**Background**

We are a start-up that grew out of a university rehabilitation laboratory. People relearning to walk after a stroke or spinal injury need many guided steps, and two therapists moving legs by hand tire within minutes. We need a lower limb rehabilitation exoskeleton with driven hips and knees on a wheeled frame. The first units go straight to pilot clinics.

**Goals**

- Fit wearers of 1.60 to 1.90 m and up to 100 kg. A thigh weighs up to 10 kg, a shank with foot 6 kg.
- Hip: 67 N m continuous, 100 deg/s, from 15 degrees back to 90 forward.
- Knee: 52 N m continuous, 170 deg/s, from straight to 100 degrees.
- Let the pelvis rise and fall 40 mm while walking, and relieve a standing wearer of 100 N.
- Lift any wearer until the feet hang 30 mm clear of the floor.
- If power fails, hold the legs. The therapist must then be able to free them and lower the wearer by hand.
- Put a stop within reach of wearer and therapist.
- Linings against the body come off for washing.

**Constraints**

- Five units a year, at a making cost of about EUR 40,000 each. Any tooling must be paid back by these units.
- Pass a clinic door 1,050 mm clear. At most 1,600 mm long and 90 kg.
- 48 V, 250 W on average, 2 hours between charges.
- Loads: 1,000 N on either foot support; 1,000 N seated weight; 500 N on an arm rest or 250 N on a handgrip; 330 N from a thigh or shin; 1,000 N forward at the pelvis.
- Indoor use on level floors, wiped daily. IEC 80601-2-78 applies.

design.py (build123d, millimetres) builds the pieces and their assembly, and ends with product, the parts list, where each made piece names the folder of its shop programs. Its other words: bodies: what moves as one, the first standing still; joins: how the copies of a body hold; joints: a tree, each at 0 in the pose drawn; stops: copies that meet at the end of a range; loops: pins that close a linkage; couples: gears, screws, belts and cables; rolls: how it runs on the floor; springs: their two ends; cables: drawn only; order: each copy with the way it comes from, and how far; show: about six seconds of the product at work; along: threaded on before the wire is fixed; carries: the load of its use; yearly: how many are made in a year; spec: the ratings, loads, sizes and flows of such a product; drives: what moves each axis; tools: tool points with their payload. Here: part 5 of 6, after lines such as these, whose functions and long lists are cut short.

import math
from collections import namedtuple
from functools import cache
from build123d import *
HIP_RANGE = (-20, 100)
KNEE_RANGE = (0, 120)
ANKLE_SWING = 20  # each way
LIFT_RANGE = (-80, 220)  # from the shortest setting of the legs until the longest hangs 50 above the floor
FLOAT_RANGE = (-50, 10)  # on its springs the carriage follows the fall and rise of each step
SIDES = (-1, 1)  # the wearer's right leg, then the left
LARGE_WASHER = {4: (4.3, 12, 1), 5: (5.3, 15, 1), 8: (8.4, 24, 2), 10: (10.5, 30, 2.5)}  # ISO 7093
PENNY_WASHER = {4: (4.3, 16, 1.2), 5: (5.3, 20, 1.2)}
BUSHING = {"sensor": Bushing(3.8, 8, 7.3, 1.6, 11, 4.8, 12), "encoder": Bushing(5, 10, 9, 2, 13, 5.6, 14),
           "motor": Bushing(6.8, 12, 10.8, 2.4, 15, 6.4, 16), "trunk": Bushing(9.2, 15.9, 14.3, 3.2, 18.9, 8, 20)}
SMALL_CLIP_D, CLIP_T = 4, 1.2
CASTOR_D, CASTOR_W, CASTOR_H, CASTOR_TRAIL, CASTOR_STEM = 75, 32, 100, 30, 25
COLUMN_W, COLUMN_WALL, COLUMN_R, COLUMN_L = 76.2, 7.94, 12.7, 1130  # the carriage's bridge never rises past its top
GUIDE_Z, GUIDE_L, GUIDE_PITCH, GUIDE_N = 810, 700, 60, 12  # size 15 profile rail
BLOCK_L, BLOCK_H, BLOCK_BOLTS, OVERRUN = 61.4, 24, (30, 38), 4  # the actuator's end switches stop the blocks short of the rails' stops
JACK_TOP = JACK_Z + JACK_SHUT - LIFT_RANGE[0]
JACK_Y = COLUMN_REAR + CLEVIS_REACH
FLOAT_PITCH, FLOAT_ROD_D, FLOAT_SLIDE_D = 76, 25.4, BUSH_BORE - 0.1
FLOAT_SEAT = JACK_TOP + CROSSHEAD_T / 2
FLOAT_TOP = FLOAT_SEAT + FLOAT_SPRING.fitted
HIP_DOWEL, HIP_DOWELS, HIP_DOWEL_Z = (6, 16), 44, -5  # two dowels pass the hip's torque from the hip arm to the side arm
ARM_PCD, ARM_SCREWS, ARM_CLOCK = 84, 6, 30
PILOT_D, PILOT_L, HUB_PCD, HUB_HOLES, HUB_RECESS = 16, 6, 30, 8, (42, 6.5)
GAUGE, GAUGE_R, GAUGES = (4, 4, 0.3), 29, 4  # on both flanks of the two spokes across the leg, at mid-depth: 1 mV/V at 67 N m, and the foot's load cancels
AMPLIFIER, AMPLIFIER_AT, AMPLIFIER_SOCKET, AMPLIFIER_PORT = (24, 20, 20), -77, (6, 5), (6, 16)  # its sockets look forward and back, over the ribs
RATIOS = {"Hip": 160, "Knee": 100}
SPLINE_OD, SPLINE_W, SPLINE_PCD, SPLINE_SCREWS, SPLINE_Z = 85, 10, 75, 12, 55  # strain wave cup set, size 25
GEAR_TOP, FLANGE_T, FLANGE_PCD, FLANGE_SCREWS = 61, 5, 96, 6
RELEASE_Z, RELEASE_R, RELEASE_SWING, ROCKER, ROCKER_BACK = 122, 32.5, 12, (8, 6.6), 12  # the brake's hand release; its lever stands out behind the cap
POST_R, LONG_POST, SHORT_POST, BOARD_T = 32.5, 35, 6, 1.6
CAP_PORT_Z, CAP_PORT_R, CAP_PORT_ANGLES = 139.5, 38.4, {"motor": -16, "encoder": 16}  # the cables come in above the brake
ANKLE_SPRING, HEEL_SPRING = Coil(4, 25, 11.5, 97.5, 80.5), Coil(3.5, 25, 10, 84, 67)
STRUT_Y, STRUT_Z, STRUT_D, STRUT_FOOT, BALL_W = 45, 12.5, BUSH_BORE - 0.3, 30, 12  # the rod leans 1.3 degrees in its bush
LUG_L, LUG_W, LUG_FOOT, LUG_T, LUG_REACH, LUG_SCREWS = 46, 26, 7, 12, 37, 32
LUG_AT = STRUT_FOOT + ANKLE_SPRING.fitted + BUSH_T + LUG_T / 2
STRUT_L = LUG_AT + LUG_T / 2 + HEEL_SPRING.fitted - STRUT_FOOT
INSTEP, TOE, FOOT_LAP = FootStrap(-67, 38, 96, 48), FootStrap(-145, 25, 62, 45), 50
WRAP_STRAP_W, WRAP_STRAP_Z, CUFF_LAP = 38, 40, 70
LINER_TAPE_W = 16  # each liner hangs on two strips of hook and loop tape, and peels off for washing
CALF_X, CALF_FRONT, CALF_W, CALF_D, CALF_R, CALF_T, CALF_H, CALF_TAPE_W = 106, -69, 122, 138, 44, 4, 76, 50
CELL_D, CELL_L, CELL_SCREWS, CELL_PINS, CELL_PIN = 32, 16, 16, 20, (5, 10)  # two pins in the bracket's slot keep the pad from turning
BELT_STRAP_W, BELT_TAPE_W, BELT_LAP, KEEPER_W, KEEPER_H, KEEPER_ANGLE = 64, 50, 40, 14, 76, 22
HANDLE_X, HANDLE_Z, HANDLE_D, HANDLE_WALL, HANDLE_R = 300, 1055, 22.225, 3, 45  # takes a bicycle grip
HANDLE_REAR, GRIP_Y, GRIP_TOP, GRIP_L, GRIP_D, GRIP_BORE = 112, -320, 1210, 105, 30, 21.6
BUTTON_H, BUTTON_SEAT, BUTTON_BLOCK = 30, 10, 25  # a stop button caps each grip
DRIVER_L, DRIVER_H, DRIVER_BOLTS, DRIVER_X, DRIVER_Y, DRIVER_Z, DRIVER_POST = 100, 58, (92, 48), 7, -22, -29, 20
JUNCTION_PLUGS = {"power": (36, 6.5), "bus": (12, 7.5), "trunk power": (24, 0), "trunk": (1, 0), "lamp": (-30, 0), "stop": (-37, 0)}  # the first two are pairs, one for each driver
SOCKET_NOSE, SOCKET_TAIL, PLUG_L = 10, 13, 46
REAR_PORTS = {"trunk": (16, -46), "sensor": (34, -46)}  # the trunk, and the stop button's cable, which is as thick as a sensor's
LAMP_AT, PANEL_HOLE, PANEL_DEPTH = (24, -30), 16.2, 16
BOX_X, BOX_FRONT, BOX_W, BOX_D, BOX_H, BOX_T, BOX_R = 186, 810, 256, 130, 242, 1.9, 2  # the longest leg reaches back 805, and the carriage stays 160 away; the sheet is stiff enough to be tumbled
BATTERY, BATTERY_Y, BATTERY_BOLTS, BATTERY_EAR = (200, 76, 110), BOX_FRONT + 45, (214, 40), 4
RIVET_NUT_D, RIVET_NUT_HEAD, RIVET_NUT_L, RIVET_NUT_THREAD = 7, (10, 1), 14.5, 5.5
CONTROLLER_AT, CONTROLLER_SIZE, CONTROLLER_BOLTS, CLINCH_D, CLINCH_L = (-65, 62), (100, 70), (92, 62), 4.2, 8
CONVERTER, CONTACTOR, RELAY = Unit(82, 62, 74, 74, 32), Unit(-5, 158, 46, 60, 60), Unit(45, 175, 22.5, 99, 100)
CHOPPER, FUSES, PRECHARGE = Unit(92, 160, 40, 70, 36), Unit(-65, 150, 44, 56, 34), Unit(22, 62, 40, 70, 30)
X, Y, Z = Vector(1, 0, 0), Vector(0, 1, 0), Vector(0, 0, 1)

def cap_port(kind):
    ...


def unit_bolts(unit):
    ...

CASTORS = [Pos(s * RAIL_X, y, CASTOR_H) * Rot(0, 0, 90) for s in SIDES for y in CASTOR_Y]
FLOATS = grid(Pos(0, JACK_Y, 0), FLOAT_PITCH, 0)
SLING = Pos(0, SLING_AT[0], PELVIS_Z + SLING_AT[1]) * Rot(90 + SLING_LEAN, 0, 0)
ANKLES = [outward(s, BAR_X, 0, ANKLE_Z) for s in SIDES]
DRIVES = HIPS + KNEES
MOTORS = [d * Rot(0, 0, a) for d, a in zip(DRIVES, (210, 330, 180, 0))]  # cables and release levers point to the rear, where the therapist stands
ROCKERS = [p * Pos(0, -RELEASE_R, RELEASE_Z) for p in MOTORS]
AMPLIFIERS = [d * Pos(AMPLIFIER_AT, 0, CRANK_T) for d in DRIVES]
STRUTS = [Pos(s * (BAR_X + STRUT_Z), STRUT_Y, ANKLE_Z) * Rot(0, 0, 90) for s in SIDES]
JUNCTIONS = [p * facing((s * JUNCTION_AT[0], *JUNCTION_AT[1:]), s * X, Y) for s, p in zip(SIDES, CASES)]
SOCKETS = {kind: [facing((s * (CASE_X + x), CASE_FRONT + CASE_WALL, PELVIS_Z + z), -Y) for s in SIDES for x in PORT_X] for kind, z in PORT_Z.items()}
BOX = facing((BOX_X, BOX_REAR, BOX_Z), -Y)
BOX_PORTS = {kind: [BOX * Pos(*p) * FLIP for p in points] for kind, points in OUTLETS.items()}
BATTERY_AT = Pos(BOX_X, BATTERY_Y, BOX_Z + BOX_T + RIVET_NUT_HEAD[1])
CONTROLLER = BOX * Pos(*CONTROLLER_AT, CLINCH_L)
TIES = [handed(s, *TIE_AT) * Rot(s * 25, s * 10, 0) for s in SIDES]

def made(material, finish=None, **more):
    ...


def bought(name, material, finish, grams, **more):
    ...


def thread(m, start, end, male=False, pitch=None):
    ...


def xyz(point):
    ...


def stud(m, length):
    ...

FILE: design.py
def brass_post(length, grams):
    threads = [thread(3, (0, 0, -0.75), (0, 0, -6), male=True), thread(3, (0, 0, length), (0, 0, length - min(length - 1.5, 6)))]
    return bought(f"male-female hexagon standoff M3 x {length} + 6, 5.5 across flats, brass", "brass", "brass", grams, threads=threads)


def washer(m, sizes=LARGE_WASHER):
    bore, outside, t = sizes[m]
    return bought(f"large or penny washer {'ISO7093 ' * (sizes is LARGE_WASHER)}M{m}, {outside} x {t}, zinc steel", "steel", "zinc steel", round(0.00785 * math.pi / 4 * (outside ** 2 - bore ** 2) * t, 1))


def relief(kind):
    size, grams = BUSHING[kind], {"sensor": 0.54, "encoder": 0.95, "motor": 1.39, "trunk": 2.99}[kind]
    return bought(f"strain relief bushing, hole {size.hole} x {size.flats}, round cord {size.cord}", "PA6", BLACK, grams)


def hook_and_loop(width, length, kind="sew-on hook and loop"):
    return bought(f"{kind} tape, {width} wide, {length} long, both halves", "fabric", CLOTH, round(0.0006 * width * length, 1))


def cased(name, unit, finish, grams):
    return bought(name, "PC", finish, grams, threads=[thread(4, (0, z - unit.z, 0), (0, z - unit.z, 8)) for x, z in unit_bolts(unit)])


STEEL, AL, SHEET_AL, WHITE, BLACK, CLOTH = "mild steel S235", "aluminium 6061-T6", "aluminium 5052-H32", "white paint", "black plastic", "#18181a fabric"
MADE = {
    **dict.fromkeys(("Rear member", "Base rail", "Rail cap", "Column pad", "Castor boss", "Outrigger"), made(STEEL, WHITE)),
    "Column": made(AL, "#9a9a96 paint"),
    **dict.fromkeys(("Column foot", "Clevis", "Crosshead", "Spring plate", "Carriage bridge", "Carriage cheek", "Pelvis beam", "Side arm", "Hip arm", "Knee arm", "Gear housing", "Motor housing", "Motor adapter",
                     "Motor cap", "Shell spacer", "Strut lug"), made(AL, "aluminium")),
    **dict.fromkeys(("Hip crank", "Knee crank", "Shank bar"), made("aluminium 7075-T6", "aluminium")),
    **dict.fromkeys(("Float rod", "Strut rod"), made(AL, "#6a6a68 anodised aluminium")),  # hard anodised, as the plastic bushes ask
    **dict.fromkeys(("Arm post", "Shank spacer", "Back stem"), made(AL, "black anodised aluminium")),
    **dict.fromkeys(("Carriage apron", "Station plate", "Stirrup", "Footplate"), made(SHEET_AL, "aluminium")),
    **dict.fromkeys(("Thigh shell", "Shin shell", "Back support", "Belt clamp"), made(SHEET_AL, "black anodised aluminium")),
    **dict.fromkeys(("Output shaft", "Ankle pin"), made("alloy steel 42CrMo4", "blackened steel")),
    "Clamp ring": made("steel C45", "blackened steel"),
    "Rotor shaft": made("stainless steel 303", "stainless steel"),
    "Bearing retainer": made("stainless steel 304", "stainless steel"),
    "Handle tube": made("alloy steel 25CrMo4", "zinc steel"),  # bent, then heat-treated to a yield of at least 600 MPa, and zinc plated
    **dict.fromkeys(("Float spring", "Ankle spring", "Heel spring"), made("spring steel", "steel")),
    **dict.fromkeys(("Arm tray", "Right driver case", "Left driver case", "Case lid", "Cuff bracket"), made("PA12", BLACK)),
    **dict.fromkeys(("Belt strap", "Belt binding", "Belt stay", "Lower stay", "Thigh wrap", "Thigh strap", "Calf strap", "Instep strap", "Instep tongue", "Toe strap", "Toe tongue",
                     "Sling strap", "Sling seat"), made("fabric", CLOTH)),  # the straps are polyester webbing
    **dict.fromkeys(("Belt pad", "Belt keeper"), made("fabric", "#4aa8c8 fabric")),  # the pad, the seat, the liners, the wraps and the calf straps are thick, washable spacer fabric
    **dict.fromkeys(("Arm liner", "Back liner", "Thigh liner", "Shin liner"), made("fabric", "#202024 fabric")),
    **dict.fromkeys(("Toe tread", "Heel tread", "Insole"), made("rubber", "black rubber")),
    **dict.fromkeys(("Box chassis", "Box cover"), made(SHEET_AL, WHITE)),
    **dict.fromkeys(("Encoder board", "Driver board", "Controller board", "Junction board"), made("FR4", "green plastic")),
}
# Cap screws are class 12.9. Every screw in metal gets medium thread locker, but for those that set the lengths, the hip width, the handles, the shin pads and the weight relief.
STANDARD = {
    "ISO4762 M3x35": ["Brake screw"], "ISO4762 M4x8": ["End screw", "Station screw"], "ISO4762 M4x12": ["Case screw", "Flange screw"], "ISO4762 M4x16": ["Guide screw", "Spline screw"],
    "ISO4762 M5x20": ["Block screw", "Housing screw", "Battery screw"], "ISO4762 M5x40": ["Bracket screw"], "ISO4762 M6x16": ["Cup screw"],
    "ISO4762 M6x25": ["Bridge screw", "Beam screw", "Hip screw", "Crank screw"], "ISO4762 M6x35": ["Post screw", "Clamp screw", "Spacer screw"], "ISO4762 M6x55": ["Shank screw"],
    "ISO4762 M8x10": ["Lift stop"], "ISO4762 M8x16": ["Clevis screw"], "ISO4762 M8x30": ["Thigh screw"], "ISO4762 M8x35": ["Width screw", "Float screw", "Stem screw"], "ISO4762 M8x45": ["Rod end bolt"],
    "ISO4762 M10x35": ["Base screw"], "ISO4017 M10x55": ["Relief screw"],
    "STANDOFF M3x8": ["Controller standoff"], "ISO7380 M3x6": ["Driver screw", "Junction screw", "Cap screw", "Cover screw", "Controller screw"], "ISO7380 M3x8": ["Adapter screw", "Retainer screw"], "ISO7380 M3x10": ["Lid screw"],
    "ISO7380 M4x8": ["Switchgear screw"], "ISO7380 M4x10": ["Apron screw", "Clip screw"], "ISO7380 M4x12": ["Plate screw", "Strap screw"], "ISO7380 M4x25": ["Terminal screw", "Sensor screw"], "ISO7380 M4x30": ["Amplifier screw"],
    "ISO7380 M5x12": ["Stay screw"], "ISO7380 M5x16": ["Cell screw", "Pin screw"], "ISO7380 M5x35": ["Tray screw"],
    "ISO7380 M8x16": ["Float end screw", "Strut screw"], "ISO7380 M8x20": ["Column screw", "Sling screw"], "ISO7380 M10x16": ["Ankle screw"],
    "ISO10642 M4x10": ["Shin screw"], "ISO10642 M5x14": ["Sole screw"], "ISO10642 M5x16": ["Lug screw"], "ISO10642 M5x20": ["Shell screw", "Back screw", "Belt screw"], "ISO4026 M4x4": ["Collar screw"],
    "DIN1587 M5": ["Tray nut"], "ISO4035 M8": ["Jam nut"], "ISO4035 M10": ["Relief nut"], "ISO7040 M5": ["Belt nut"], "ISO7040 M8": ["Rod end nut"], "CLINCH M3": ["Cover nut"],
    "INSERT M3x6": ["Case insert"], "ISO2338 3x10": ["Cup dowel"], "ISO2338 3x12": ["Dowel"], "ISO2338 5x10": ["Cell pin"], "ISO2338 6x16": ["Hip dowel"],
    "BEARING 6802": ["Front bearing outer ring", "Front bearing inner ring"], "BEARING 6800": ["Rear bearing outer ring", "Rear bearing inner ring"],
}
CASTOR = "swivel castor 75 x 32, polyurethane, stem M12 x 25, brake, 130 kg"
GUIDE = "profile rail and carriage 15, flanged, 700 long, 11.4 kN"
JACK = "patient lift actuator 24 V, 6000 N, 5 mm/s, stroke 300, push only, safety nut, end switches, potentiometer, braked hand release"
STOP_STATION = "emergency stop box 68 x 68 with mushroom head, 2 NC, 24 V 3 A"
ROLLER = "crossed roller bearing 40 x 65 x 10, split outer ring, 10.6 kN"
DOUBLE_ROW = "double row angular contact ball bearing 3204-2RS, 20 x 47 x 20.6, 12 kN static"
ROD_END = "spherical rod end, bore 8, right-hand stud M8 x 42, 10 kN"
MOTOR = "frameless torque motor 70 x 10, bore 40, 0.75 N m"
BRAKE = "spring-applied brake 1 N m, 24 V, bore 8, 56 x 31, flange, hand release with its own stops"
OUTPUT_ENCODER = "absolute magnetic ring encoder 45 x 52, 17 bit, RS-485, 12 V, with reader"
STUCK_TAPE = "self-adhesive hook and sew-on loop"
LEAD_CONNECTOR = "latching wire-to-wire connector 11 x 5.5, 3 poles of 15 A and 2 of 2 A, 100 V"
CONNECTORS = {"Knee motor": "M12 K, 5 pins, 630 V, 12 A", "Knee encoder": "M12 X, 8 pins, 50 V, 0.5 A", "Knee sensor": "M12 D, 4 pins, 250 V, 4 A",
              "Hip motor": "M12 L, 5 pins, 63 V, 16 A", "Hip encoder": "M12 A, 8 pins, 30 V, 2 A", "Hip sensor": "M12 B, 5 pins, 60 V, 4 A"}  # six codings: none fits another's socket
PANEL_NUT = bought("thin panel nut M16x1, hexagon 19, 3 thick, brass", "brass", "nickel", 3, threads=[thread(16, (0, 0, 0), (0, 0, 3))])
UNITS_BOUGHT = {
    "Castor head": bought(CASTOR, "zinc steel", "zinc steel", 75, threads=[thread(12, (0, 0, 0), (0, 0, CASTOR_STEM), male=True)]),
    "Castor fork": bought(CASTOR, "zinc steel", "brass", 190),
    "Castor pedal": bought(CASTOR, "PA6", "#2aa0d0 plastic", 10),
    "Castor wheel": bought(CASTOR, "polyurethane on a nylon centre", "grey plastic", 125),
    "Column plug": bought("ribbed plug for square tube 76.2 x 7.9", "LDPE", BLACK, 30),
    "Outrigger plug": bought("ribbed plug for square tube 25.4 x 1.6", "LDPE", BLACK, 5),
    "Base contact edge": bought("self-adhesive safety contact edge 15 x 20, 360 long, 2 NC, 24 V", "rubber EPDM", "#e4e4e0 rubber", 55),
    "Cheek contact edge": bought("self-adhesive safety contact edge 15 x 30, mitred, 570 long, 2 NC, 24 V", "rubber EPDM", "#e4e4e0 rubber", 115),
    "Sling buckle": bought("bolt-on cam buckle for 38 webbing, M8, aluminium, 7 kN", "aluminium", "black anodised aluminium", 55),
    "Guide rail": bought(GUIDE, "bearing steel", "steel", 1015),
    "Guide block": bought(GUIDE, "bearing steel", "steel", 170, threads=[thread(5, p.position + Z * BLOCK_H, p.position + Z * (BLOCK_H - 8.9)) for p in GridLocations(*BLOCK_BOLTS, 2, 2)]),
    "Lift actuator": bought(JACK, "aluminium and zinc", "aluminium", 1600),
    "Lift release": bought(JACK, "PA6", "red plastic", 10),
    "Lift actuator rod": bought(JACK, "stainless steel", "chrome", 800),
    "Actuator pin": bought("shoulder screw 10 x 40, M8, ISO 7379, 12.9", "alloy steel 12.9", "blackened steel", 39, threads=[thread(8, (0, 0, -2.8), (0, 0, -13), male=True)]),
    **dict.fromkeys(("Float bush", "Strut bush"), bought("flanged plain bush 16 x 18 x 12, flange 24, plastic", "acetal (POM)", "#505050 plastic", 1.22)),
    "Float sensor": bought("potted optical distance sensor, 20 to 200 mm, 0 to 3.3 V out, 0.1 W", "epoxy", BLACK, 12),
    "Stop station": bought(STOP_STATION, "ABS", "yellow plastic", 125),
    "Stop station head": bought(STOP_STATION, "PA6", "red plastic", 14),
    "Grip": bought("bicycle grip 22.2 x 105, open ends", "rubber", "black rubber", 43),
    "Handle plug": bought("rubber end plug 16.7 x 11 for round tube 22.2 x 3, gripping a cord of 3.8", "rubber", "black rubber", 3),
    "Status lamp": bought("LED beacon lamp 24 V, 0.5 W, blue, M16", "PC", "#2050f0 plastic", 22, threads=[stud(16, PANEL_DEPTH)]),
    "Stop button": bought("latching palm stop button 30 mm for the end of a 22.2 handle, 2 NC, 24 V 3 A", "PA6", BLACK, 28, threads=[thread(4, (0, GRIP_D / 2, BUTTON_SEAT / 2), (0, HANDLE_D / 2, BUTTON_SEAT / 2))]),
    **{f"{kind} socket": bought(f"circular connector {size}, panel, rear mount, with leads", "brass", "nickel", 18,
                                threads=[thread(16, (0, 0, 0), (0, 0, SOCKET_NOSE), male=True), thread(12, (0, 0, SOCKET_NOSE), (0, 0, 1), pitch=1)]) for kind, size in CONNECTORS.items()},
    **{f"{kind} plug": bought(f"circular cable plug {size}, straight", "PA6", BLACK, 20, threads=[thread(12, (0, 0, 0), (0, 0, -8.5), male=True, pitch=1)]) for kind, size in CONNECTORS.items()},
    **dict.fromkeys(("Case nut", "Socket nut", "Box nut"), PANEL_NUT),
    "Output seal": bought("rotary shaft seal 45 x 52 x 4, type G, nbr", "rubber NBR", "black rubber", 5),
    "Rotor seal": bought("rotary shaft seal 15 x 21 x 3, type G, nbr", "rubber NBR", "black rubber", 1),
    "Stop pin": bought("hardened dowel pin ISO 8734 8 x 24, m6", "hardened steel", "steel", 9.4),
    "Output bearing outer ring": bought(ROLLER, "bearing steel", "steel", 93),
    "Output bearing inner ring": bought(ROLLER, "bearing steel", "steel", 67),
    "Outer shim": bought("shim ring 55 x 64.8, steel, from a set of 0.1 to 0.4 in steps of 0.02", "steel", "steel", 1.4),
    "Inner shim": bought("shim ring 40 x 45, steel, from a set of 0.1 to 0.4 in steps of 0.02", "steel", "steel", 0.5),
    "Encoder ring": bought(OUTPUT_ENCODER, "stainless steel", "blackened steel", 11),
    "Encoder reader": bought(OUTPUT_ENCODER, "epoxy", BLACK, 4),
    "Strain gauge": bought("encapsulated linear strain gauge, grid 1.5, 350 ohm", "polyimide", "#c07020 plastic", 0.02),
    "Amplifier": bought("potted bridge amplifier with RS-485, 4 inputs, four differently keyed sockets, 12 V, 0.5 W", "epoxy", "#c0281e plastic", 18),
    **{f"{joint} {piece}": bought(f"strain wave reducer, cup component set 25, {ratio} to 1, 67 N m", material, "steel", grams) for joint, ratio in RATIOS.items()
       for piece, material, grams in (("circular spline", "ductile iron", 210), ("flexspline", "alloy steel", 84), ("wave generator", "bearing steel", 126))},
    "Stator": bought(MOTOR, "electrical steel", "blackened steel", 89),
    "Windings": bought(MOTOR, "copper", "#2a1c14 paint", 103),
    "Rotor": bought(MOTOR, "steel and magnets", "nickel", 72),
    "Encoder magnet": bought("disc magnet 6 x 3, N35H, magnetised across its diameter", "NdFeB", "nickel", 0.6),
    "Gear key": bought("parallel key DIN6885 A 4 x 4 x 10, steel C45", "steel C45", "steel", 1.1),
    "Brake key": bought("parallel key DIN6885 A 2 x 2 x 8, steel C45", "steel C45", "steel", 0.2),
    "End washer": washer(4, PENNY_WASHER),
    "Cell washer": {**washer(5, PENNY_WASHER), "finish": "blackened steel"},
    "Strap washer": washer(4),
    **dict.fromkeys(("Stay washer", "Bracket washer"), washer(5)),
    **dict.fromkeys(("Width washer", "Float washer", "Strut washer", "Thigh washer"), washer(8)),
    "Ankle washer": washer(10),
    "Brake": bought(BRAKE, "mild steel S235", "zinc steel", 345),
    "Brake disc": bought(BRAKE, "steel hub, aluminium disc with linings", "blackened steel", 25),
    "Release rocker": bought(BRAKE, "mild steel S235", "zinc steel", 2.4, threads=[thread(4, (0, -ROCKER[1] / 2, 0), (0, ROCKER[1] / 2, 0))]),
    "Release lever": bought("screw-in lever M4, 5 x 39, with ball knob 14", "stainless steel and plastic", "stainless steel", 7, threads=[stud(4, 5)]),
    **dict.fromkeys(("Lead socket", "Lead plug"), bought(LEAD_CONNECTOR, "PA6", "yellow plastic", 1.2)),
    "Encoder standoff": brass_post(LONG_POST, 7.5),
    "Cap standoff": brass_post(SHORT_POST, 1.4),
    "Driver standoff": brass_post(DRIVER_POST, 4.4),

    **{f"Cap {kind} bushing": relief(kind) for kind in CAP_PORT_ANGLES},
    **{f"Case {kind} bushing": relief(kind) for kind in REAR_PORTS},
    "Box trunk bushing": relief("trunk"),
    "Box cable bushing": relief("encoder"),
    "Rivet nut": bought("blind rivet nut M5, flat head, sheet 3-5.5, steel", "zinc steel", "zinc steel", 2.2, threads=[thread(5, (0, 0, RIVET_NUT_THREAD - RIVET_NUT_L), (0, 0, -RIVET_NUT_L))]),
    "Bracket sleeve": bought("compression limiter 5.3 x 8 x 28, zinc steel", "steel", "zinc steel", 6.2),
    "Load cell": bought("flanged tension and compression load cell 32 x 16, 1000 N, 20 N m off axis, M5 and 4 x M4", "stainless steel", "stainless steel", 75,
                        threads=[thread(5, (0, 0, 0), (0, 0, 9)), *[thread(4, p.position + Z * CELL_L, p.position + Z * (CELL_L - 8)) for p in GridLocations(CELL_SCREWS, CELL_SCREWS, 2, 2)]]),
    "Film sensor": bought("film force sensor 18 mm, 500 N", "PET", BLACK, 0.3),
    "Ankle bearing outer ring": bought(DOUBLE_ROW, "bearing steel", "steel", 100),
    "Ankle bearing inner ring": bought(DOUBLE_ROW, "bearing steel", "steel", 60),
    "Ankle stop": bought("hardened dowel pin ISO 8734 8 x 20, m6", "hardened steel", "steel", 7.8),
    "Rod end": bought(ROD_END, "zinc steel", "zinc steel", 21.7, threads=[thread(8, (0, 0, 42), (0, 0, 17), male=True)]),
    "Rod end ball": bought(ROD_END, "bearing steel", "chrome", 10.3),
    "Rod end spacer": bought("spacer sleeve 8.2 x 12 x 8, zinc steel", "steel", "zinc steel", 3.8),
    "Belt tape": hook_and_loop(BELT_TAPE_W, 180),
    "Thigh tape": hook_and_loop(WRAP_STRAP_W, 110),
    "Calf tape": hook_and_loop(CALF_TAPE_W, 90),
    "Shin shell tape": hook_and_loop(CALF_TAPE_W, 115, STUCK_TAPE),
    "Instep tape": hook_and_loop(INSTEP.width, 95),
    "Toe tape": hook_and_loop(TOE.width, 95),
    "Back liner tape": hook_and_loop(LINER_TAPE_W, 180),
    **{f"{limb} liner tape": hook_and_loop(LINER_TAPE_W, length, STUCK_TAPE) for limb, length in (("Arm", 80), ("Thigh", 205), ("Shin", 105))},
    "Cable tie": bought("cable tie 3.6 x 140, nylon, 180 N", "PA6", "white plastic", 0.6, flexible=True),
    "Terminal block": bought("terminal block, 4 poles, 10 A", "PA6", "#7ac040 plastic", 14),
    "Sensor cable clip": bought("nylon P-clip 4 mm, 10 wide, M4, black", "PA6", BLACK, 0.6, flexible=True),
    "Trunk clip": bought("nylon P-clip 9 mm, 10 wide, M4, black", "PA6", BLACK, 0.9, flexible=True),
    "Battery": bought("lithium-ion battery pack 48 V, 500 Wh, 40 A, in a hard case with mounting ears, protection board, thermistor and a fused charging lead", "ABS", "#203050 plastic", 3000),
    "Converter": cased("DC-DC converter 48 V to 24 V, 6.5 A", CONVERTER, "aluminium", 300),
    "Contactor": cased("DC contactor 60 V, 50 A, 24 V coil, with mirror contact", CONTACTOR, BLACK, 280),
    "Safety relay": cased("safety relay, 2 channels, manual reset, 24 V, 6 A", RELAY, "yellow plastic", 190),
    "Precharge unit": cased("precharge unit 60 V: force-guided relay, resistor 10 ohm 25 W, contactor output delayed 0.2 s, 24 V", PRECHARGE, "grey plastic", 90),
    "Brake chopper": cased("brake chopper 56 V, 50 W, with resistor", CHOPPER, "aluminium", 160),
    "Fuse block": cased("fuse and terminal block 58 V with 6 blade fuses: 15, 15, 7.5, 5, 3 and 3 A", FUSES, BLACK, 70),
    "Main breaker": bought("toggle circuit breaker 80 V DC, 30 A, M16 bush", "PA6", BLACK, 60, threads=[thread(16, (0, 0, 0), (0, 0, 9), male=True)]),
    "Reset button": bought("push button 16 mm, 1 NO, 24 V 3 A", "stainless steel", "stainless steel", 15, threads=[stud(16, PANEL_DEPTH)]),
    "Charge socket": bought("circular panel socket GX16, 3 poles, 7 A", "zinc", "nickel", 12, threads=[stud(16, 14)]),
    "Antenna": bought("puck antenna 2.4 GHz, 30 x 12, M16 stud, U.FL lead", "ABS", BLACK, 25, threads=[stud(16, PANEL_DEPTH)]),
}

# Copies in one drive, on one side, or in all
SET = {
    **dict.fromkeys(("Rail cap", "Column screw", "Guide block", "Lift stop", "Clevis screw", "Float bush", "Float spring", "Float rod", "Float washer", "Float end screw", "Float screw", "Station screw", "Bridge screw",
                     "Width washer", "Width screw", "Stem screw", "Back screw", "Belt binding", "Stay washer", "Stay screw", "Clamp screw", "Tray screw", "Tray nut", "Case screw", "Driver board",
                     "Junction screw", "Hip dowel", "Thigh screw", "Thigh washer", "Dowel", "Cup dowel", "Shell screw", "Thigh strap", "Thigh tape", "Shank screw", "Cell pin", "Lug screw", "Strut washer",
                     "Film sensor", "Cover screw", "Cover nut", "Switchgear screw", "Box trunk bushing", "Back liner tape", "Arm liner tape", "Thigh liner tape", "Shin liner tape"), 2),
    **dict.fromkeys(("Brake screw", "Encoder standoff", "Cap standoff", "Cap screw", "Adapter screw", "Box cable bushing"), 3),
    **dict.fromkeys(("Base screw", "Plate screw", "Apron screw", "Post screw", "Driver standoff", "Driver screw", "Lid screw", "Hip screw", "Belt screw", "Belt nut", "Bracket screw", "Bracket washer", "Bracket sleeve", "Shin screw",
                     "Pin screw", "Retainer screw", "Sole screw", "Strap screw", "Strap washer", "Trunk clip", "Battery screw", "Rivet nut", "Controller standoff", "Controller screw"), 4),
    "Beam screw": 6, "Socket nut": 6, "Block screw": 8, "Case insert": 10, "Guide screw": GUIDE_N, "Crank screw": HUB_HOLES, "Cup screw": HUB_HOLES, "Strain gauge": GAUGES,
    "Housing screw": ARM_SCREWS, "Spline screw": SPLINE_SCREWS, "Flange screw": FLANGE_SCREWS,
}
CAP_BUSHINGS, CASE_BUSHINGS = [f"Cap {kind} bushing" for kind in CAP_PORT_ANGLES], [f"Case {kind} bushing" for kind in REAR_PORTS]
BOX_BUSHINGS = ("Box trunk bushing", "Box cable bushing")
CASE_SOCKETS, CASE_PLUGS = [[f"{kind} {half}" for kind in CONNECTORS] for half in ("socket", "plug")]
CASTOR_PARTS, FOOT_STRAPS = ("Castor head", "Castor fork", "Castor pedal", "Castor wheel"), [f"{strap} {layer}" for strap in ("Instep", "Toe") for layer in ("tongue", "tape", "strap")]
LEGS = ("right", "left")
JOINTS = [f"{leg} {joint}" for joint in ("hip", "knee") for leg in LEGS]
UPPER = ["carriage", "carriage", "right thigh", "left thigh"]
LOWER = ["right thigh", "left thigh", "right shank", "left shank"]
ARMS = ["Hip arm-1", "Hip arm-2", "Knee arm-1", "Knee arm-2"]
CRANKS = ["Hip crank-1", "Hip crank-2", "Knee crank-1", "Knee crank-2"]
CASE_NAMES = ("Right driver case-1", "Left driver case-1")
HIP_FITTINGS = (("Terminal block-1", "Terminal screw-1"), ("Sensor cable clip-5", "Clip screw-5"))
SWITCHGEAR = ("Converter-1", "Contactor-1", "Safety relay-1", "Brake chopper-1", "Fuse block-1", "Precharge unit-1")


def own(k, *pieces):
    """The copies that belong to the k-th drive, side or castor."""
    return [f"{piece}-{k * SET.get(piece, 1) + n + 1}" for piece in pieces for n in range(SET.get(piece, 1))]


def both(*pieces):
    return own(0, *pieces) + own(1, *pieces)


def gear(k, piece):
    """A part of the k-th drive's reducer."""
    return f"{list(RATIOS)[k // 2]} {piece}-{k % 2 + 1}"


def stator_side(k):
    return [ARMS[k], gear(k, "circular spline")] + own(k, "Output seal", "Stop pin", "Output bearing outer ring", "Outer shim", "Encoder reader", "Gear housing", "Housing screw", "Spline screw", "Motor housing", "Flange screw",
                           "Motor adapter", "Rotor seal", "Front bearing outer ring", "Rear bearing outer ring", "Stator", "Windings", "Brake", "Brake screw", "Encoder standoff", "Encoder board",
                           "Cap standoff", "Motor cap", "Cap screw", "Adapter screw", "Lead socket", "Lead plug", *CAP_BUSHINGS)


def output_side(k):
    return [CRANKS[k], gear(k, "flexspline")] + own(k, "Output bearing inner ring", "Inner shim", "Output shaft", "Dowel", "Cup dowel", "Crank screw", "Encoder ring", "Strain gauge", "Amplifier", "Amplifier screw", "Clamp ring", "Cup screw")


bodies = {
    "frame": ["Rear member-1"],
    "lift rod": own(0, "Lift actuator rod", "Crosshead", "Float bush") + ["Actuator pin-2"],
    "carriage": own(0, "Float spring", "Float rod", "Float washer", "Float end screw", "Float screw", "Spring plate", "Relief screw", "Relief nut", "Carriage bridge", "Station plate", "Plate screw", "Stop station", "Stop station head",
                    "Station screw", "Float sensor", "Sensor screw", "Carriage apron", "Apron screw", "Pelvis beam", "Beam screw", "Back stem", "Stem screw", "Back support", "Back screw", "Back liner", "Back liner tape", "Belt pad", "Belt binding",
                    "Belt strap", "Belt tape", "Belt keeper", "Belt clamp", "Belt screw", "Belt nut", "Sling strap", "Sling seat", "Status lamp", "Case nut", "Terminal block", "Terminal screw", "Trunk clip")
    + both("Guide block", "Carriage cheek", "Block screw", "Bridge screw", "Side arm", "Width washer", "Width screw", "Belt stay", "Lower stay", "Stay washer", "Stay screw", "Arm post", "Post screw", "Clamp screw", "Handle tube", "Handle plug", "Grip",
           "Stop button", "Collar screw", "Arm tray", "Tray screw", "Tray nut", "Arm liner", "Case screw", "Case insert", "Driver board", "Driver standoff", "Driver screw", "Case lid", "Lid screw", "Hip screw",
           "Hip dowel", "Cheek contact edge", "Sling buckle", "Sling screw", "Arm liner tape", "Junction board", "Junction screw", "Socket nut", *CASE_SOCKETS, *CASE_PLUGS, *CASE_BUSHINGS)
    + [*CASE_NAMES, "Sensor cable clip-5", *[f"Clip screw-{n}" for n in range(5, 10)]] + stator_side(0) + stator_side(1),
}
joints = [{"name": "lift", "type": "slide", "on": "frame", "moves": "lift rod", "at": [0, JACK_Y, JACK_TOP], "axis": [0, 0, 1], "range": list(LIFT_RANGE)},
          {"name": "float", "type": "slide", "on": "lift rod", "moves": "carriage", "at": [FLOAT_PITCH / 2, JACK_Y, JACK_TOP], "axis": [0, 0, 1], "range": list(FLOAT_RANGE), "after": {"lift": LIFT_RANGE[1]}}]
stops = [*[{"joint": "lift", "at": end, "between": ["Lift actuator rod-1", "Lift actuator-1"]} for end in LIFT_RANGE],
         *[{"joint": "float", "at": end, "between": pair} for end, pair in zip(FLOAT_RANGE, (["Float rod-2", "Float bush-2"], ["Float washer-2", "Crosshead-1"]))]]
# The controller's current limit holds the lift to 4500 N. It only pushes, so it cannot press the wearer's feet on the floor or tip the frame.
drives = [{"joint": "lift", "by": ["Lift actuator-1", "Lift actuator rod-1"], "rated": 4500, "peak": 4500, "speed": 5, "brake": True}]
springs = [{"copy": spring, "from": ["lift rod", xyz(p.position + Z * FLOAT_SEAT)], "to": ["carriage", xyz(p.position + Z * FLOAT_TOP)]} for spring, p in zip(own(0, "Float spring"), FLOATS)]
joins = [["Rear member-1", "Column pad-1", "weld"], ["Column plug-1", "Column-1", "press"], ["Base contact edge-1", "Rear member-1", "glue"], ["Sling seat-1", "Sling strap-1", "sew"],
         *[[tape, other, "sew"] for tape in own(0, "Back liner tape") for other in ("Belt pad-1", "Back liner-1")],
         *[[copy, "Belt strap-1", "sew"] for copy in own(0, "Belt pad", "Belt keeper", "Belt tape")], *[[copy, "Belt pad-1", "sew"] for copy in own(0, "Belt binding")],
         *[[copy, "Box chassis-1", how] for copies, how in ((own(0, *BOX_BUSHINGS), "snap"), (own(0, "Controller standoff") + both("Cover nut"), "press")) for copy in copies],
         *[[nut, sheet, "crimp"] for n, nut in enumerate(own(0, "Rivet nut")) for sheet in ("Box chassis-1", f"Outrigger-{n // 2 + 1}")],
         *[[copy, "Crosshead-1", "press"] for copy in own(0, "Float bush")]]
couples, loops = [], []

for k, castor in enumerate(CASTORS):
    bodies[f"castor {k + 1}"], bodies[f"wheel {k + 1}"] = own(k, "Castor fork", "Castor pedal"), own(k, "Castor wheel")
    joints += [{"name": f"castor {k + 1}", "type": "hinge", "on": "frame", "moves": f"castor {k + 1}", "at": xyz(castor.position), "axis": [0, 0, 1]},
               {"name": f"wheel {k + 1}", "type": "hinge", "on": f"castor {k + 1}", "moves": f"wheel {k + 1}", "at": xyz(castor.position + (0, CASTOR_TRAIL, CASTOR_D / 2 - CASTOR_H)), "axis": [1, 0, 0]}]
    joins.append([f"Castor boss-{k + 1}", f"Base rail-{k // 2 + 1}", "weld"])

for k, leg in enumerate(LEGS):
    n = k + 1
    bodies[f"{leg} thigh"] = output_side(k) + stator_side(k + 2) + own(
        k, "Thigh screw", "Thigh washer", "Thigh shell", "Shell spacer", "Shell screw", "Thigh liner", "Thigh liner tape", "Thigh wrap", "Thigh strap", "Thigh tape", "Sensor cable clip", "Clip screw", "Cable tie")
    bodies[f"{leg} shank"] = output_side(k + 2) + own(k + 2, "Sensor cable clip", "Clip screw") + own(
        k, "Shank spacer", "Spacer screw", "Shank bar", "Shank screw", "Cuff bracket", "Bracket sleeve", "Bracket washer", "Bracket screw", "Load cell", "Cell pin", "Cell washer", "Cell screw", "Shin shell", "Shin screw", "Shin liner",
        "Shin liner tape", "Shin shell tape", "Calf strap", "Calf tape", "Ankle bearing outer ring", "Bearing retainer", "Retainer screw", "Ankle stop", "Strut lug", "Lug screw", "Strut bush")
    bodies[f"{leg} foot"] = own(k, "Stirrup", "Ankle pin", "Pin screw", "Ankle bearing inner ring", "Ankle washer", "Ankle screw", "Rod end ball", "Rod end spacer", "Rod end bolt", "Rod end nut", "Footplate", "Sole screw",
                                "Toe tread", "Heel tread", "Insole", *FOOT_STRAPS, "Strap washer", "Strap screw", "Film sensor")
    bodies[f"{leg} strut"] = own(k, "Strut rod", "Rod end", "Jam nut", "Strut washer", "Strut screw", "Ankle spring", "Heel spring")
    joins += [[f"Base rail-{n}", other, "weld"] for other in ["Rear member-1"] + own(k, "Rail cap")] + [[f"Outrigger-{n}", "Rear member-1", "weld"], ["Sling strap-1", f"Sling buckle-{n}", "clamp"]]
    joins += [*[[stay, "Belt strap-1", "sew"] for stay in own(k, "Belt stay", "Lower stay")], *[[bushing, CASE_NAMES[k], "snap"] for bushing in own(k, *CASE_BUSHINGS)], *[[insert, CASE_NAMES[k], "press"] for insert in own(k, "Case insert")]]
    joins += [[tape, strap, "sew"] for tape, strap in zip(own(k, "Thigh tape"), own(k, "Thigh strap"))]
    joins += [[copy, f"{base}-{n}", how] for base, how, *pieces in (
        ("Arm post", "clamp", "Handle tube"), ("Handle tube", "press", "Grip", "Handle plug"), ("Outrigger", "press", "Outrigger plug"), ("Carriage cheek", "glue", "Cheek contact edge"),
        ("Arm tray", "glue", "Arm liner tape"), ("Thigh shell", "glue", "Thigh liner tape"), ("Shin shell", "glue", "Shin liner tape", "Shin shell tape"),  # the tapes' hook halves
        ("Arm liner", "sew", "Arm liner tape"), ("Thigh liner", "sew", "Thigh liner tape"), ("Shin liner", "sew", "Shin liner tape"),  # their loop halves
        ("Thigh wrap", "sew", "Thigh strap"), ("Calf strap", "sew", "Calf tape", "Shin shell tape"), ("Side arm", "press", "Hip dowel"),
        ("Cuff bracket", "glue", "Bracket sleeve"), ("Load cell", "press", "Cell pin"), ("Shank bar", "press", "Ankle bearing outer ring", "Ankle stop"), ("Ankle pin", "press", "Ankle bearing inner ring"),
        ("Strut lug", "press", "Strut bush"), ("Footplate", "glue", "Toe tread", "Heel tread", "Film sensor"),
        ("Instep tape", "sew", "Instep strap", "Instep tongue"), ("Toe tape", "sew", "Toe strap", "Toe tongue")) for copy in own(k, *pieces)]

# The motor gives 0.75 N m at 7.2 A, 1.04 N m at the driver's limit of 10 A, and 3500 rpm; the reducers pass 65% (hip) and 70% (knee) of it, and are rated 67 N m
RATINGS = (dict(rated=67, peak=108, speed=130), dict(rated=52, peak=73, speed=210))
for k, (joint, drive) in enumerate(zip(JOINTS, DRIVES)):
    n, travel, axis = k + 1, (HIP_RANGE, KNEE_RANGE)[k // 2], [(-1, 1)[k // 2], 0, 0]
    bodies[f"{joint} rotor"] = [gear(k, "wave generator")] + own(k, "Rotor shaft", "Rotor", "Front bearing inner ring", "Rear bearing inner ring", "Gear key", "Brake key", "End washer", "End screw", "Brake disc", "Encoder magnet")
    bodies[f"{joint} release"] = own(k, "Release rocker", "Release lever")
    joints += [{"name": joint, "type": "hinge", "on": UPPER[k], "moves": LOWER[k], "at": xyz(drive.position), "axis": axis, "range": list(travel)},
               {"name": f"{joint} rotor", "type": "hinge", "on": UPPER[k], "moves": f"{joint} rotor", "at": xyz(drive.position), "axis": axis},
               {"name": f"{joint} release", "type": "hinge", "on": UPPER[k], "moves": f"{joint} release", "at": xyz(ROCKERS[k].position), "axis": xyz(-ROCKERS[k].x_axis.direction),
                "range": [0, RELEASE_SWING], "holds_by": own(k, "Release rocker", "Brake")}]  # the brake's springs return the lever
    stops += [{"joint": f"{joint} release", "at": end, "between": own(k, "Release rocker", "Brake")} for end in (0, RELEASE_SWING)]
    stops += [{"joint": joint, "at": end, "between": [CRANKS[k], f"Stop pin-{n}"]} for end in travel]
    couples.append({"follows": f"{joint} rotor", "drive": joint, "ratio": -list(RATIOS.values())[k // 2], "between": [gear(k, "wave generator"), gear(k, "flexspline")], "unit": True})
    drives.append({"joint": joint, "by": own(k, "Stator", "Rotor"), **RATINGS[k // 2], "brake": True})
    joins += [[f"Output seal-{n}", ARMS[k], "press"], [f"Stop pin-{n}", ARMS[k], "press"], *[[copy, CRANKS[k], "glue"] for copy in own(k, "Strain gauge")]]
    joins += [[copy, gear(k, "flexspline"), "press"] for copy in own(k, "Cup dowel")]
    joins += [[copy, f"{base}-{n}", how] for piece, base, how in (
        ("Dowel", "Output shaft", "press"), ("Output bearing inner ring", "Output shaft", "press"),
        ("Encoder ring", "Output shaft", "glue"), ("Encoder reader", "Gear housing", "glue"), ("Rotor seal", "Motor adapter", "press"), ("Stator", "Motor housing", "glue"),
        ("Rotor", "Rotor shaft", "glue"), ("Encoder magnet", "Rotor shaft", "glue"), ("Front bearing inner ring", "Rotor shaft", "press"), ("Rear bearing inner ring", "Rotor shaft", "press"),
        ("Front bearing outer ring", "Motor adapter", "glue"), ("Rear bearing outer ring", "Motor housing", "glue"), ("Lead socket", "Motor housing", "glue"),
        *[(bushing, "Motor cap", "snap") for bushing in CAP_BUSHINGS]) for copy in own(k, piece)]

for k, leg in enumerate(LEGS):
    shank, foot, strut = [f"{leg} {link}" for link in ("shank", "foot", "strut")]
    along = lambda z: xyz(STRUTS[k].position + Z * z)
    joints += [{"name": f"{leg} ankle", "type": "hinge", "on": shank, "moves": foot, "at": xyz(ANKLES[k].position), "axis": [-1, 0, 0], "range": [-ANKLE_SWING, ANKLE_SWING],
                "after": {"lift": LIFT_RANGE[1], f"{leg} hip": 0, f"{leg} knee": 0}},
               {"name": strut, "type": "hinge", "on": foot, "moves": strut, "at": along(0), "axis": [1, 0, 0]}]
    loops.append({"between": [strut, shank], "type": "slot", "at": along(LUG_AT), "axis": [1, 0, 0], "along": [0, 0, 1]})
    stops += [{"joint": f"{leg} ankle", "at": way * ANKLE_SWING, "between": own(k, "Stirrup", "Ankle stop")} for way in (-1, 1)]
    springs += [{"copy": f"Ankle spring-{k + 1}", "from": [strut, along(STRUT_FOOT)], "to": [shank, along(STRUT_FOOT + ANKLE_SPRING.fitted)]},
                {"copy": f"Heel spring-{k + 1}", "from": [shank, along(LUG_AT + LUG_T / 2)], "to": [strut, along(STRUT_FOOT + STRUT_L)]}]


# ---------------------------------------------------------------- Order of assembly
def put(copies, way=None, travel=40):
    copies = [copies] if isinstance(copies, str) else copies
    return {"put": copies} if way is None else {"put": copies, "from": xyz(way), "travel": travel}


def steered(copies, *moves):
    return {"put": copies, "path": [xyz(move) for move in moves]}


def group(name, steps, way, travel):
    return [{"group": name, "steps": steps}, put("@" + name, way, travel)]


def drive_steps(k):
    """The gear is packed with grease, and liquid sealant closes the faces between arm, gear housing, motor housing and adapter."""
    out, side = SIDES[k % 2] * X, MOTORS[k].y_axis.direction
    one = lambda piece, way=None, travel=30: put(own(k, piece), way, travel)
    pair = lambda piece: own(k, f"{piece} outer ring", f"{piece} inner ring")
    shaft = [one("Output shaft"), one("Dowel", -out), one("Encoder ring", out), one("Inner shim", -out)]
    housing = [one("Gear housing"), one("Encoder reader", -out)]
    cup = [put(gear(k, "flexspline")), one("Cup dowel", -out)]
    rotor = [one("Rotor shaft"), one("Rotor", -out, 45), one("Gear key", side), one("Brake key", side), one("Encoder magnet", out)]
    adapter = [one("Motor adapter"), one("Rotor seal", out), put(pair("Front bearing"), out)]
    cap = [one("Motor cap"), *[one(f"Cap {kind} bushing", (MOTORS[k] * cap_port(kind)).z_axis.direction, 15) for kind in CAP_PORT_ANGLES]]
    motor = [one("Motor housing"), put(own(k, "Stator", "Windings"), -out, 50), put(pair("Rear bearing"), -out, 50), *group(f"rotor {k + 1}", rotor, -out, 90), *group(f"adapter {k + 1}", adapter, -out, 30),
             one("Adapter screw", -out), put(gear(k, "wave generator"), -out, 30), one("End washer", -out), one("End screw", -out), put(own(k, "Brake", "Brake disc", "Release rocker"), out, 45), one("Brake screw", out, 50), one("Encoder standoff", out, 45),
             put(own(k, "Lead socket", "Lead plug"), out, 45), one("Encoder board", out), one("Cap standoff", out), *group(f"cap {k + 1}", cap, out, 45), one("Cap screw", out), one("Release lever", -side, 15)]
    crank = [put(CRANKS[k]), one("Strain gauge", out), one("Amplifier", out), one("Amplifier screw", out)]
    return [put(ARMS[k]), one("Output seal", -out), one("Stop pin", out), put(pair("Output bearing"), out), *group(f"output shaft {k + 1}", shaft, out, 30), one("Outer shim", out), *group(f"gear housing {k + 1}", housing, out, 30),
            one("Housing screw", -out), *group(f"crank {k + 1}", crank, -out, 30), one("Crank screw", -out), *group(f"flexspline {k + 1}", cup, out, 30), one("Clamp ring", out), one("Cup screw", out, 40), put(gear(k, "circular spline"), out, 30),
            one("Spline screw", out), *group(f"motor {k + 1}", motor, out, 30), one("Flange screw", out, 100)]


def leg_steps(k):
    out, leg = SIDES[k] * X, LEGS[k]
    one = lambda piece, way=None, travel=30: put(own(k, piece), way, travel)
    low_washer, high_washer = own(k, "Strut washer")
    sole = [one("Footplate"), one("Toe tread", -Z), one("Heel tread", -Z), one("Film sensor", Z, 10), one("Insole", Z, 50), *[one(layer, Z) for layer in FOOT_STRAPS], one("Strap washer", Z, 5), one("Strap screw", Z, 16)]
    foot = [one("Stirrup"), one("Ankle pin", -out, 45), one("Pin screw", -out), *group(f"{leg} sole", sole, Z, 15), one("Sole screw", -Z)]
    strut = [put(own(k, "Rod end", "Rod end ball")), one("Jam nut", Z), put(low_washer, Z), one("Strut rod", Z), one("Ankle spring", Z, 160)]
    shank = [one("Shank bar"), put(own(k, "Ankle bearing outer ring", "Ankle bearing inner ring"), out), one("Bearing retainer", out), one("Retainer screw", out), one("Ankle stop", -out),
             put(own(k + 2, "Sensor cable clip"), out), put(own(k + 2, "Clip screw"), out), one("Strut lug", Y), one("Lug screw", Y), one("Strut bush", -Z), *group(f"{leg} strut", strut, -Z, 220),
             one("Heel spring", Z, 70), put(high_washer, Z), one("Strut screw", Z), *group(f"{leg} foot", foot, -out, 35), one("Ankle washer", out), one("Ankle screw", out),
             one("Rod end spacer", Y), one("Rod end bolt", out, 45), one("Rod end nut", -out, 15)]
    shin = [one("Shin shell"), one("Shin shell tape", -Y), one("Calf strap", Z, 80), one("Calf tape", Z, 70), one("Load cell", -Y), one("Cell pin", -Y), one("Shin screw", Y, 20), one("Shin liner tape", Y, 25), one("Shin liner", Y, 25)]
    cuff = [one("Cuff bracket"), one("Bracket sleeve", Y), *group(f"{leg} shin pad", shin, Y, 25), one("Cell washer", -Y), one("Cell screw", -Y)]
    wrap = [one("Thigh shell"), one("Thigh wrap", Z, 110), *[put(copy, way * Z, 50) for copy, way in zip(own(k, "Thigh strap", "Thigh tape"), 2 * SIDES)], one("Shell spacer", out)]
    steps = [*drive_steps(k), *[put(copy, out) for copy in HIP_FITTINGS[k]], *group(f"{leg} knee", drive_steps(k + 2), out, 30), one("Thigh washer", out), one("Thigh screw", out, 40), one("Sensor cable clip", out), one("Clip screw", out),
             one("Shank spacer", out), one("Spacer screw", out, 45), *group(f"{leg} shank", shank, out, 15), one("Shank screw", out, 60), *group(f"{leg} cuff", cuff, -Y, 20), one("Bracket washer", -Y, 45), one("Bracket screw", -Y, 60),
             *group(f"{leg} wrap", wrap, -out, 20), one("Shell screw", -out), one("Thigh liner tape", Z, 110), one("Thigh liner", Z, 110)]
    return [{"group": f"{leg} leg", "steps": steps}, steered([f"@{leg} leg"], -out * (HIP_DOWEL[1] / 2 + 1), -600 * Y), one("Hip screw", -out, 50)]


def side_steps(k):
    out = SIDES[k] * X
    one = lambda piece, way=None, travel=30: put(own(k, piece), way, travel)
    knee_driver, hip_driver = own(k, "Driver board")
    handle = [one("Handle tube"), one("Grip", Z, 120), one("Stop button", Z), one("Collar screw", Y, 10), one("Arm tray", Z), one("Tray screw", -out), one("Tray nut", out), one("Arm liner tape", Z), one("Arm liner", Z)]
    lamp = [put("Status lamp-1", Z), steered(["Case nut-1"], -20 * Z, 50 * out)] if SIDES[k] < 0 else []
    sockets = [step for copy, nut in zip(own(k, *CASE_SOCKETS), own(k, "Socket nut")) for step in (steered([copy], 12 * Y, 60 * out), put(nut, -Y, 15))]
    steps = [one("Side arm"), one("Hip dowel", -out), one("Arm post", out), one("Post screw", -out, 40), put(CASE_NAMES[k], out), one("Case insert", out, 60), one("Case screw", out, 70),
             one("Junction board", out, 60), one("Junction screw", out, 60), *lamp, *sockets,
             put(knee_driver, out, 60), one("Driver standoff", out, 60), put(hip_driver, out), one("Driver screw", out), put(own(k, *CASE_BUSHINGS), Y, 15), one("Case lid", out), one("Lid screw", out),
             *group(f"{LEGS[k]} handle", handle, -Y, 70), one("Clamp screw", -Z, 40), one("Handle plug", Y, 20)]
    return [*group(f"{LEGS[k]} side", steps, -Y, 30), one("Width washer", Y), one("Width screw", Y, 40)]


order = [put("Rear member-1"), put("Column pad-1", Z), put(both("Outrigger"), Y)]
for k, s in enumerate(SIDES):
    order += [put(own(k, "Base rail"), s * X), *[put(cap, way * Y) for cap, way in zip(own(k, "Rail cap"), (-1, 1))]]
for k in range(len(CASTORS)):
    order += [put(own(k, "Castor boss"), -Z), put(own(k, *CASTOR_PARTS), -Z)]
order += [put(both("Outrigger plug"), Y), put("Base contact edge-1", -Y), put("Column foot-1", Z), put(own(0, "Base screw"), -Z, 120), put("Column-1", Z, 120), put(own(0, "Column screw"), -Y), put("Column plug-1", Z)]
for k, s in enumerate(SIDES):
    order += [put(own(k, "Guide rail"), s * X), put(own(k, "Guide screw"), s * X), *[put(block, Z, COLUMN_L) for block in own(k, "Guide block")], put(own(k, "Lift stop"), s * X)]
chassis = [put("Box chassis-1"), put(own(0, "Cover nut"), X, 10), put(own(1, "Cover nut"), -X, 10), put(own(0, *BOX_BUSHINGS), Y, 15),
           put(own(0, "Controller standoff"), Y), put("Controller board-1", -Y), put(own(0, "Controller screw"), -Y),
           put("Main breaker-1", -Y), put("Box nut-1", Y), put(["Reset button-1", "Charge socket-1", "Antenna-1"], Y), put(["Box nut-2", "Box nut-3", "Box nut-4"], -Y)]
for k, unit in enumerate(SWITCHGEAR):
    chassis += [put(unit, -Y), put(own(k, "Switchgear screw"), Y)]
order += [*group("chassis", chassis, Z, 30), put(own(0, "Rivet nut"), Z, 20), steered(["Battery-1"], -60 * Y, 250 * Z), put(own(0, "Battery screw"), Z), put("Box cover-1", Z, 250), put(own(0, "Cover screw"), -X), put(own(1, "Cover screw"), X)]
float_steps = [put("Carriage bridge-1"), put(own(0, "Float rod"), -Z), put(own(0, "Float screw"), Z), *group("relief", [put("Relief screw-1"), put("Relief nut-1", -Z)], Z, 30),
               put("Spring plate-1", -Z, 220), put(own(0, "Float spring"), -Z, 220),
               *group("crosshead", [put("Crosshead-1"), put(own(0, "Float bush"), Z)], -Z, 40), put(own(0, "Float washer"), -Z), put(own(0, "Float end screw"), -Z)]
station_steps = [put("Station plate-1"), put(own(0, "Stop station", "Stop station head"), Y), put(own(0, "Station screw"), Y, 70), put("Float sensor-1", -Y), put("Sensor screw-1", -Y)]
order += [put("Clevis-1", Y), put(own(0, "Clevis screw"), Y, 50), put(own(0, "Lift actuator", "Lift actuator rod", "Lift release"), Y, 50), put("Actuator pin-1", -X, 60),
          *group("float", float_steps, Z, 60), put("Actuator pin-2", Y, 60)]
for k, s in enumerate(SIDES):
    order += [put(own(k, "Carriage cheek"), s * X), put(own(k, "Block screw", "Bridge screw"), s * X), put(own(k, "Cheek contact edge"), s * X), put(f"Trunk clip-{k + 1}", s * X), put(f"Clip screw-{k + 6}", s * X)]
belt_steps = [put("Belt pad-1"), put("Belt strap-1", Z, 100), put("Belt tape-1", Z, 70), put("Belt binding-1", -Z), put("Belt binding-2", Z), put("Belt keeper-1", -Y), put(own(0, "Back liner tape"), -Y),
              *[put(own(k, "Belt stay", "Lower stay"), s * X) for k, s in enumerate(SIDES)]]
order += [*group("station", station_steps, Y, 30), put(own(0, "Plate screw"), Y), put("Carriage apron-1", -Y), put(own(0, "Apron screw"), -Y), put("Pelvis beam-1", -Y), put(own(0, "Beam screw"), -Y), put(["Trunk clip-3", "Trunk clip-4"], Y), put(["Clip screw-8", "Clip screw-9"], Y),
          put("Back stem-1", -Y), put(own(0, "Stem screw"), Y), put("Back support-1", -Y), put(own(0, "Back screw"), -Y), *side_steps(0), *side_steps(1), *leg_steps(0), *leg_steps(1),
          *group("belt", belt_steps, Z, 130), put("Belt clamp-1", -Y), put(own(0, "Belt screw"), -Y), put(own(0, "Belt nut"), Y, 15), put("Back liner-1", -Y),
          *[put(own(k, piece), -s * X) for k, s in enumerate(SIDES) for piece in ("Sling buckle", "Sling screw")],
          {"group": "sling", "steps": [put("Sling strap-1"), put("Sling seat-1", SLING.y_axis.direction)]}, {"put": ["@sling"], "in_place": "threaded"},
          *[put(copy, way) for piece in ("Stay washer", "Stay screw") for copy, way in zip(both(piece), (Z, Z, X, -X))], put(both(*CASE_PLUGS), -Y, 15), {"put": both("Cable tie"), "in_place": "tied"}]


# ---------------------------------------------------------------- Cables
def cable(d, finish, *stations):
    """Stations are (body, point) or (body, point, heading); without a heading the cable runs on from the station before to the next."""
    points = [Vector(station[1]) for station in stations]
    ways = [Vector(station[2]) if len(station) > 2 else (points[min(k + 1, len(points) - 1)] - points[k]).normalized() + (points[k] - points[max(k - 1, 0)]).normalized()
            if 0 < k < len(points) - 1 else points[min(k + 1, len(points) - 1)] - points[max(k - 1, 0)] for k, station in enumerate(stations)]
    return {"d": d, "finish": finish, "through": [[station[0], xyz(point), xyz(way.normalized())] for station, point, way in zip(stations, points, ways)]}


def on(body, frame, point, way):
    """A station that is given in a piece's frame."""
    here = (frame * Pos(point)).position
    return body, here, (frame * Pos(Vector(point) + Vector(way))).position - here


def clipped(body, clip, d, way):
    """Through a P-clip, the way that is nearest to the one given."""
    along = 1 if clip.y_axis.direction.dot(Vector(way)) > 0 else -1
    return [on(body, clip, (-d / 2 - 8, along * y, d / 2 + CLIP_T), (0, along, 0)) for y in (-6, 6)]


def port(k, board, kind):
    """Out of a plug on the front of a driver case."""
    return [on("carriage", SOCKETS[kind][2 * k + board], (0, 0, SOCKET_NOSE + PLUG_L + z), Z) for z in (0, 6)]


def into_cap(k, kind):
    """At a hip the cable passes the cap's end and turns back. The power cable's jacket ends behind its bushing, the encoder cable at its board."""
    frame, end = MOTORS[k] * cap_port(kind), {"motor": -11, "encoder": -16.5}[kind]
    lead = [((62, 0, 12), Z), ((32, 0, 46), -X)] if k < 2 else []
    return [on(UPPER[k], frame, *station) for station in (*lead, ((0, 0, 12), -Z), ((0, 0, end), -Z))]


def amplifier_port(k, upper, front, way=1):
    """At a socket of the k-th crank's amplifier; way 1 leaves it, -1 arrives."""
    (x, z), side = AMPLIFIER_PORT, SIDES[k % 2] * (1 if front else -1)
    return [on(LOWER[k], AMPLIFIERS[k], (x if upper else -x, side * (AMPLIFIER[1] / 2 + AMPLIFIER_SOCKET[1] + y), z), way * side * Y) for y in (0, 12)][::way]


def tied(k, x):
    """Down through the tie beside a thigh."""
    return [on(LOWER[k], TIES[k], (x, 0, SIDES[k] * z), -SIDES[k] * Z) for z in (5, -5)]


def into_junction(k, name, high, row=0):
    """Forward over the junction board at that height, and down into one of its sockets; row -1 is the lower of a pair."""
    x, y = JUNCTION_PLUGS[name]
    return [on("carriage", JUNCTIONS[k], (x + along, SIDES[k] * row * y, z), way) for along, z, way in ((12, high, -X), (0, high - 12, -Z), (0, BOARD_T + 6, -Z))]


def outlet(kind, n):
    return [on("frame", BOX_PORTS[kind][n], (0, 0, z), Z) for z in (-30, 12)]


def terminal(unit, x, y, way=1):
    """On a unit's front; way 1 leaves it, -1 arrives."""
    return on("frame", BOX, (unit.x + x, unit.z + y, BOX_T + unit.depth), way * Z)


def boxed(x, y, z, way):
    return on("frame", BOX, (x, y, z), way)


def pole(x, way=1):
    """On the battery's top."""
    return on("frame", BATTERY_AT, (x, 0, BATTERY[2]), way * Z)


def plug(x, way=1):
    """At the controller's upper edge."""
    return on("frame", CONTROLLER, (x, CONTROLLER_SIZE[1] / 2 - 1, BOARD_T + 5), way * Y)


JACKET, RED, WHITE_WIRE, BLUE = "black rubber", "red plastic", "white plastic", "blue plastic"
# 48 V, 40 A: battery, 30 A breaker, contactor with the chopper across its output, a 15 A fuse for each trunk, two drivers on each that limit their motors to 10 A.
# The precharge unit lies across the contactor: it fills the drivers' 1200 uF through 10 ohm (5.5 A at most), and closes the contactor 0.2 s later, on 2 V.
# 24 V, 6.5 A: converter, fed through 5 A ahead of the contactor; by a 3 A fuse to the controller's logic, the lamp, and the drivers' logic while the contactor is open.
# 24 V safe: by a 7.5 A fuse through the safety relay to the precharge unit and the contactor's coil (0.4 A), the lift's bridge (it limits the actuator to 3.2 A) and, by a 3 A fuse and the trunks, the four brakes (0.4 A each).
# 12 V, 0.5 A: made on each driver, for its gates and its sensor bus. 3.3 V, 0.5 A (1 A on the controller): made on each driver, for its chips and the rotor encoder.
# Each motor (7.2 A rated, 10 A at peak) and its brake: power cable 3 x 1 + 2 x 0.25 mm2 from its own driver. Each rotor encoder: encoder cable to the same driver.
# Hip output encoder: hip driver's sensor plug. Thigh amplifier (hip gauge, knee output encoder) and shank amplifier (knee gauge, load cell, two film sensors): sensor bus from the knee driver.
# The lift's potentiometer (in the lift's cable) and the float sensor (in the stop station's) go to the controller: together they give the hips' height, and the float alone the load on the carriage.
# The hips' height with both soles on the floor is the legs' length, from which the controller limits hip and knee together, so that the feet stay 50 from the frame.
# Each leg unplugs from its case by six differently coded M12 plugs, and each motor from its cable under the cap. The other cables leave through strain relief bushings; all have slack for the longest setting of the legs and the whole lift.
# Trunks, 2 x 1.5 + 12 x 0.25 mm2 from the fuse block's terminals to two plugs on each case's junction board: 48 V, 24 V, 24 V safe, CAN, both channels of that side's stop button, and the lamp (right).
# The three stop buttons and the three contact edges (the cheeks' by way of the stop station) lie in series on the safety relay's two channels; it drops the contactor, the brakes' supply and the lift's until the reset button is pressed.
# Without power the wearer sits in the sling. The therapist frees each hip and knee by its release lever, and lets him down on a stool 700 high by the lift's red handle.
# The controller reaches the therapist's tablet through the antenna. There is no fan.
cables = []
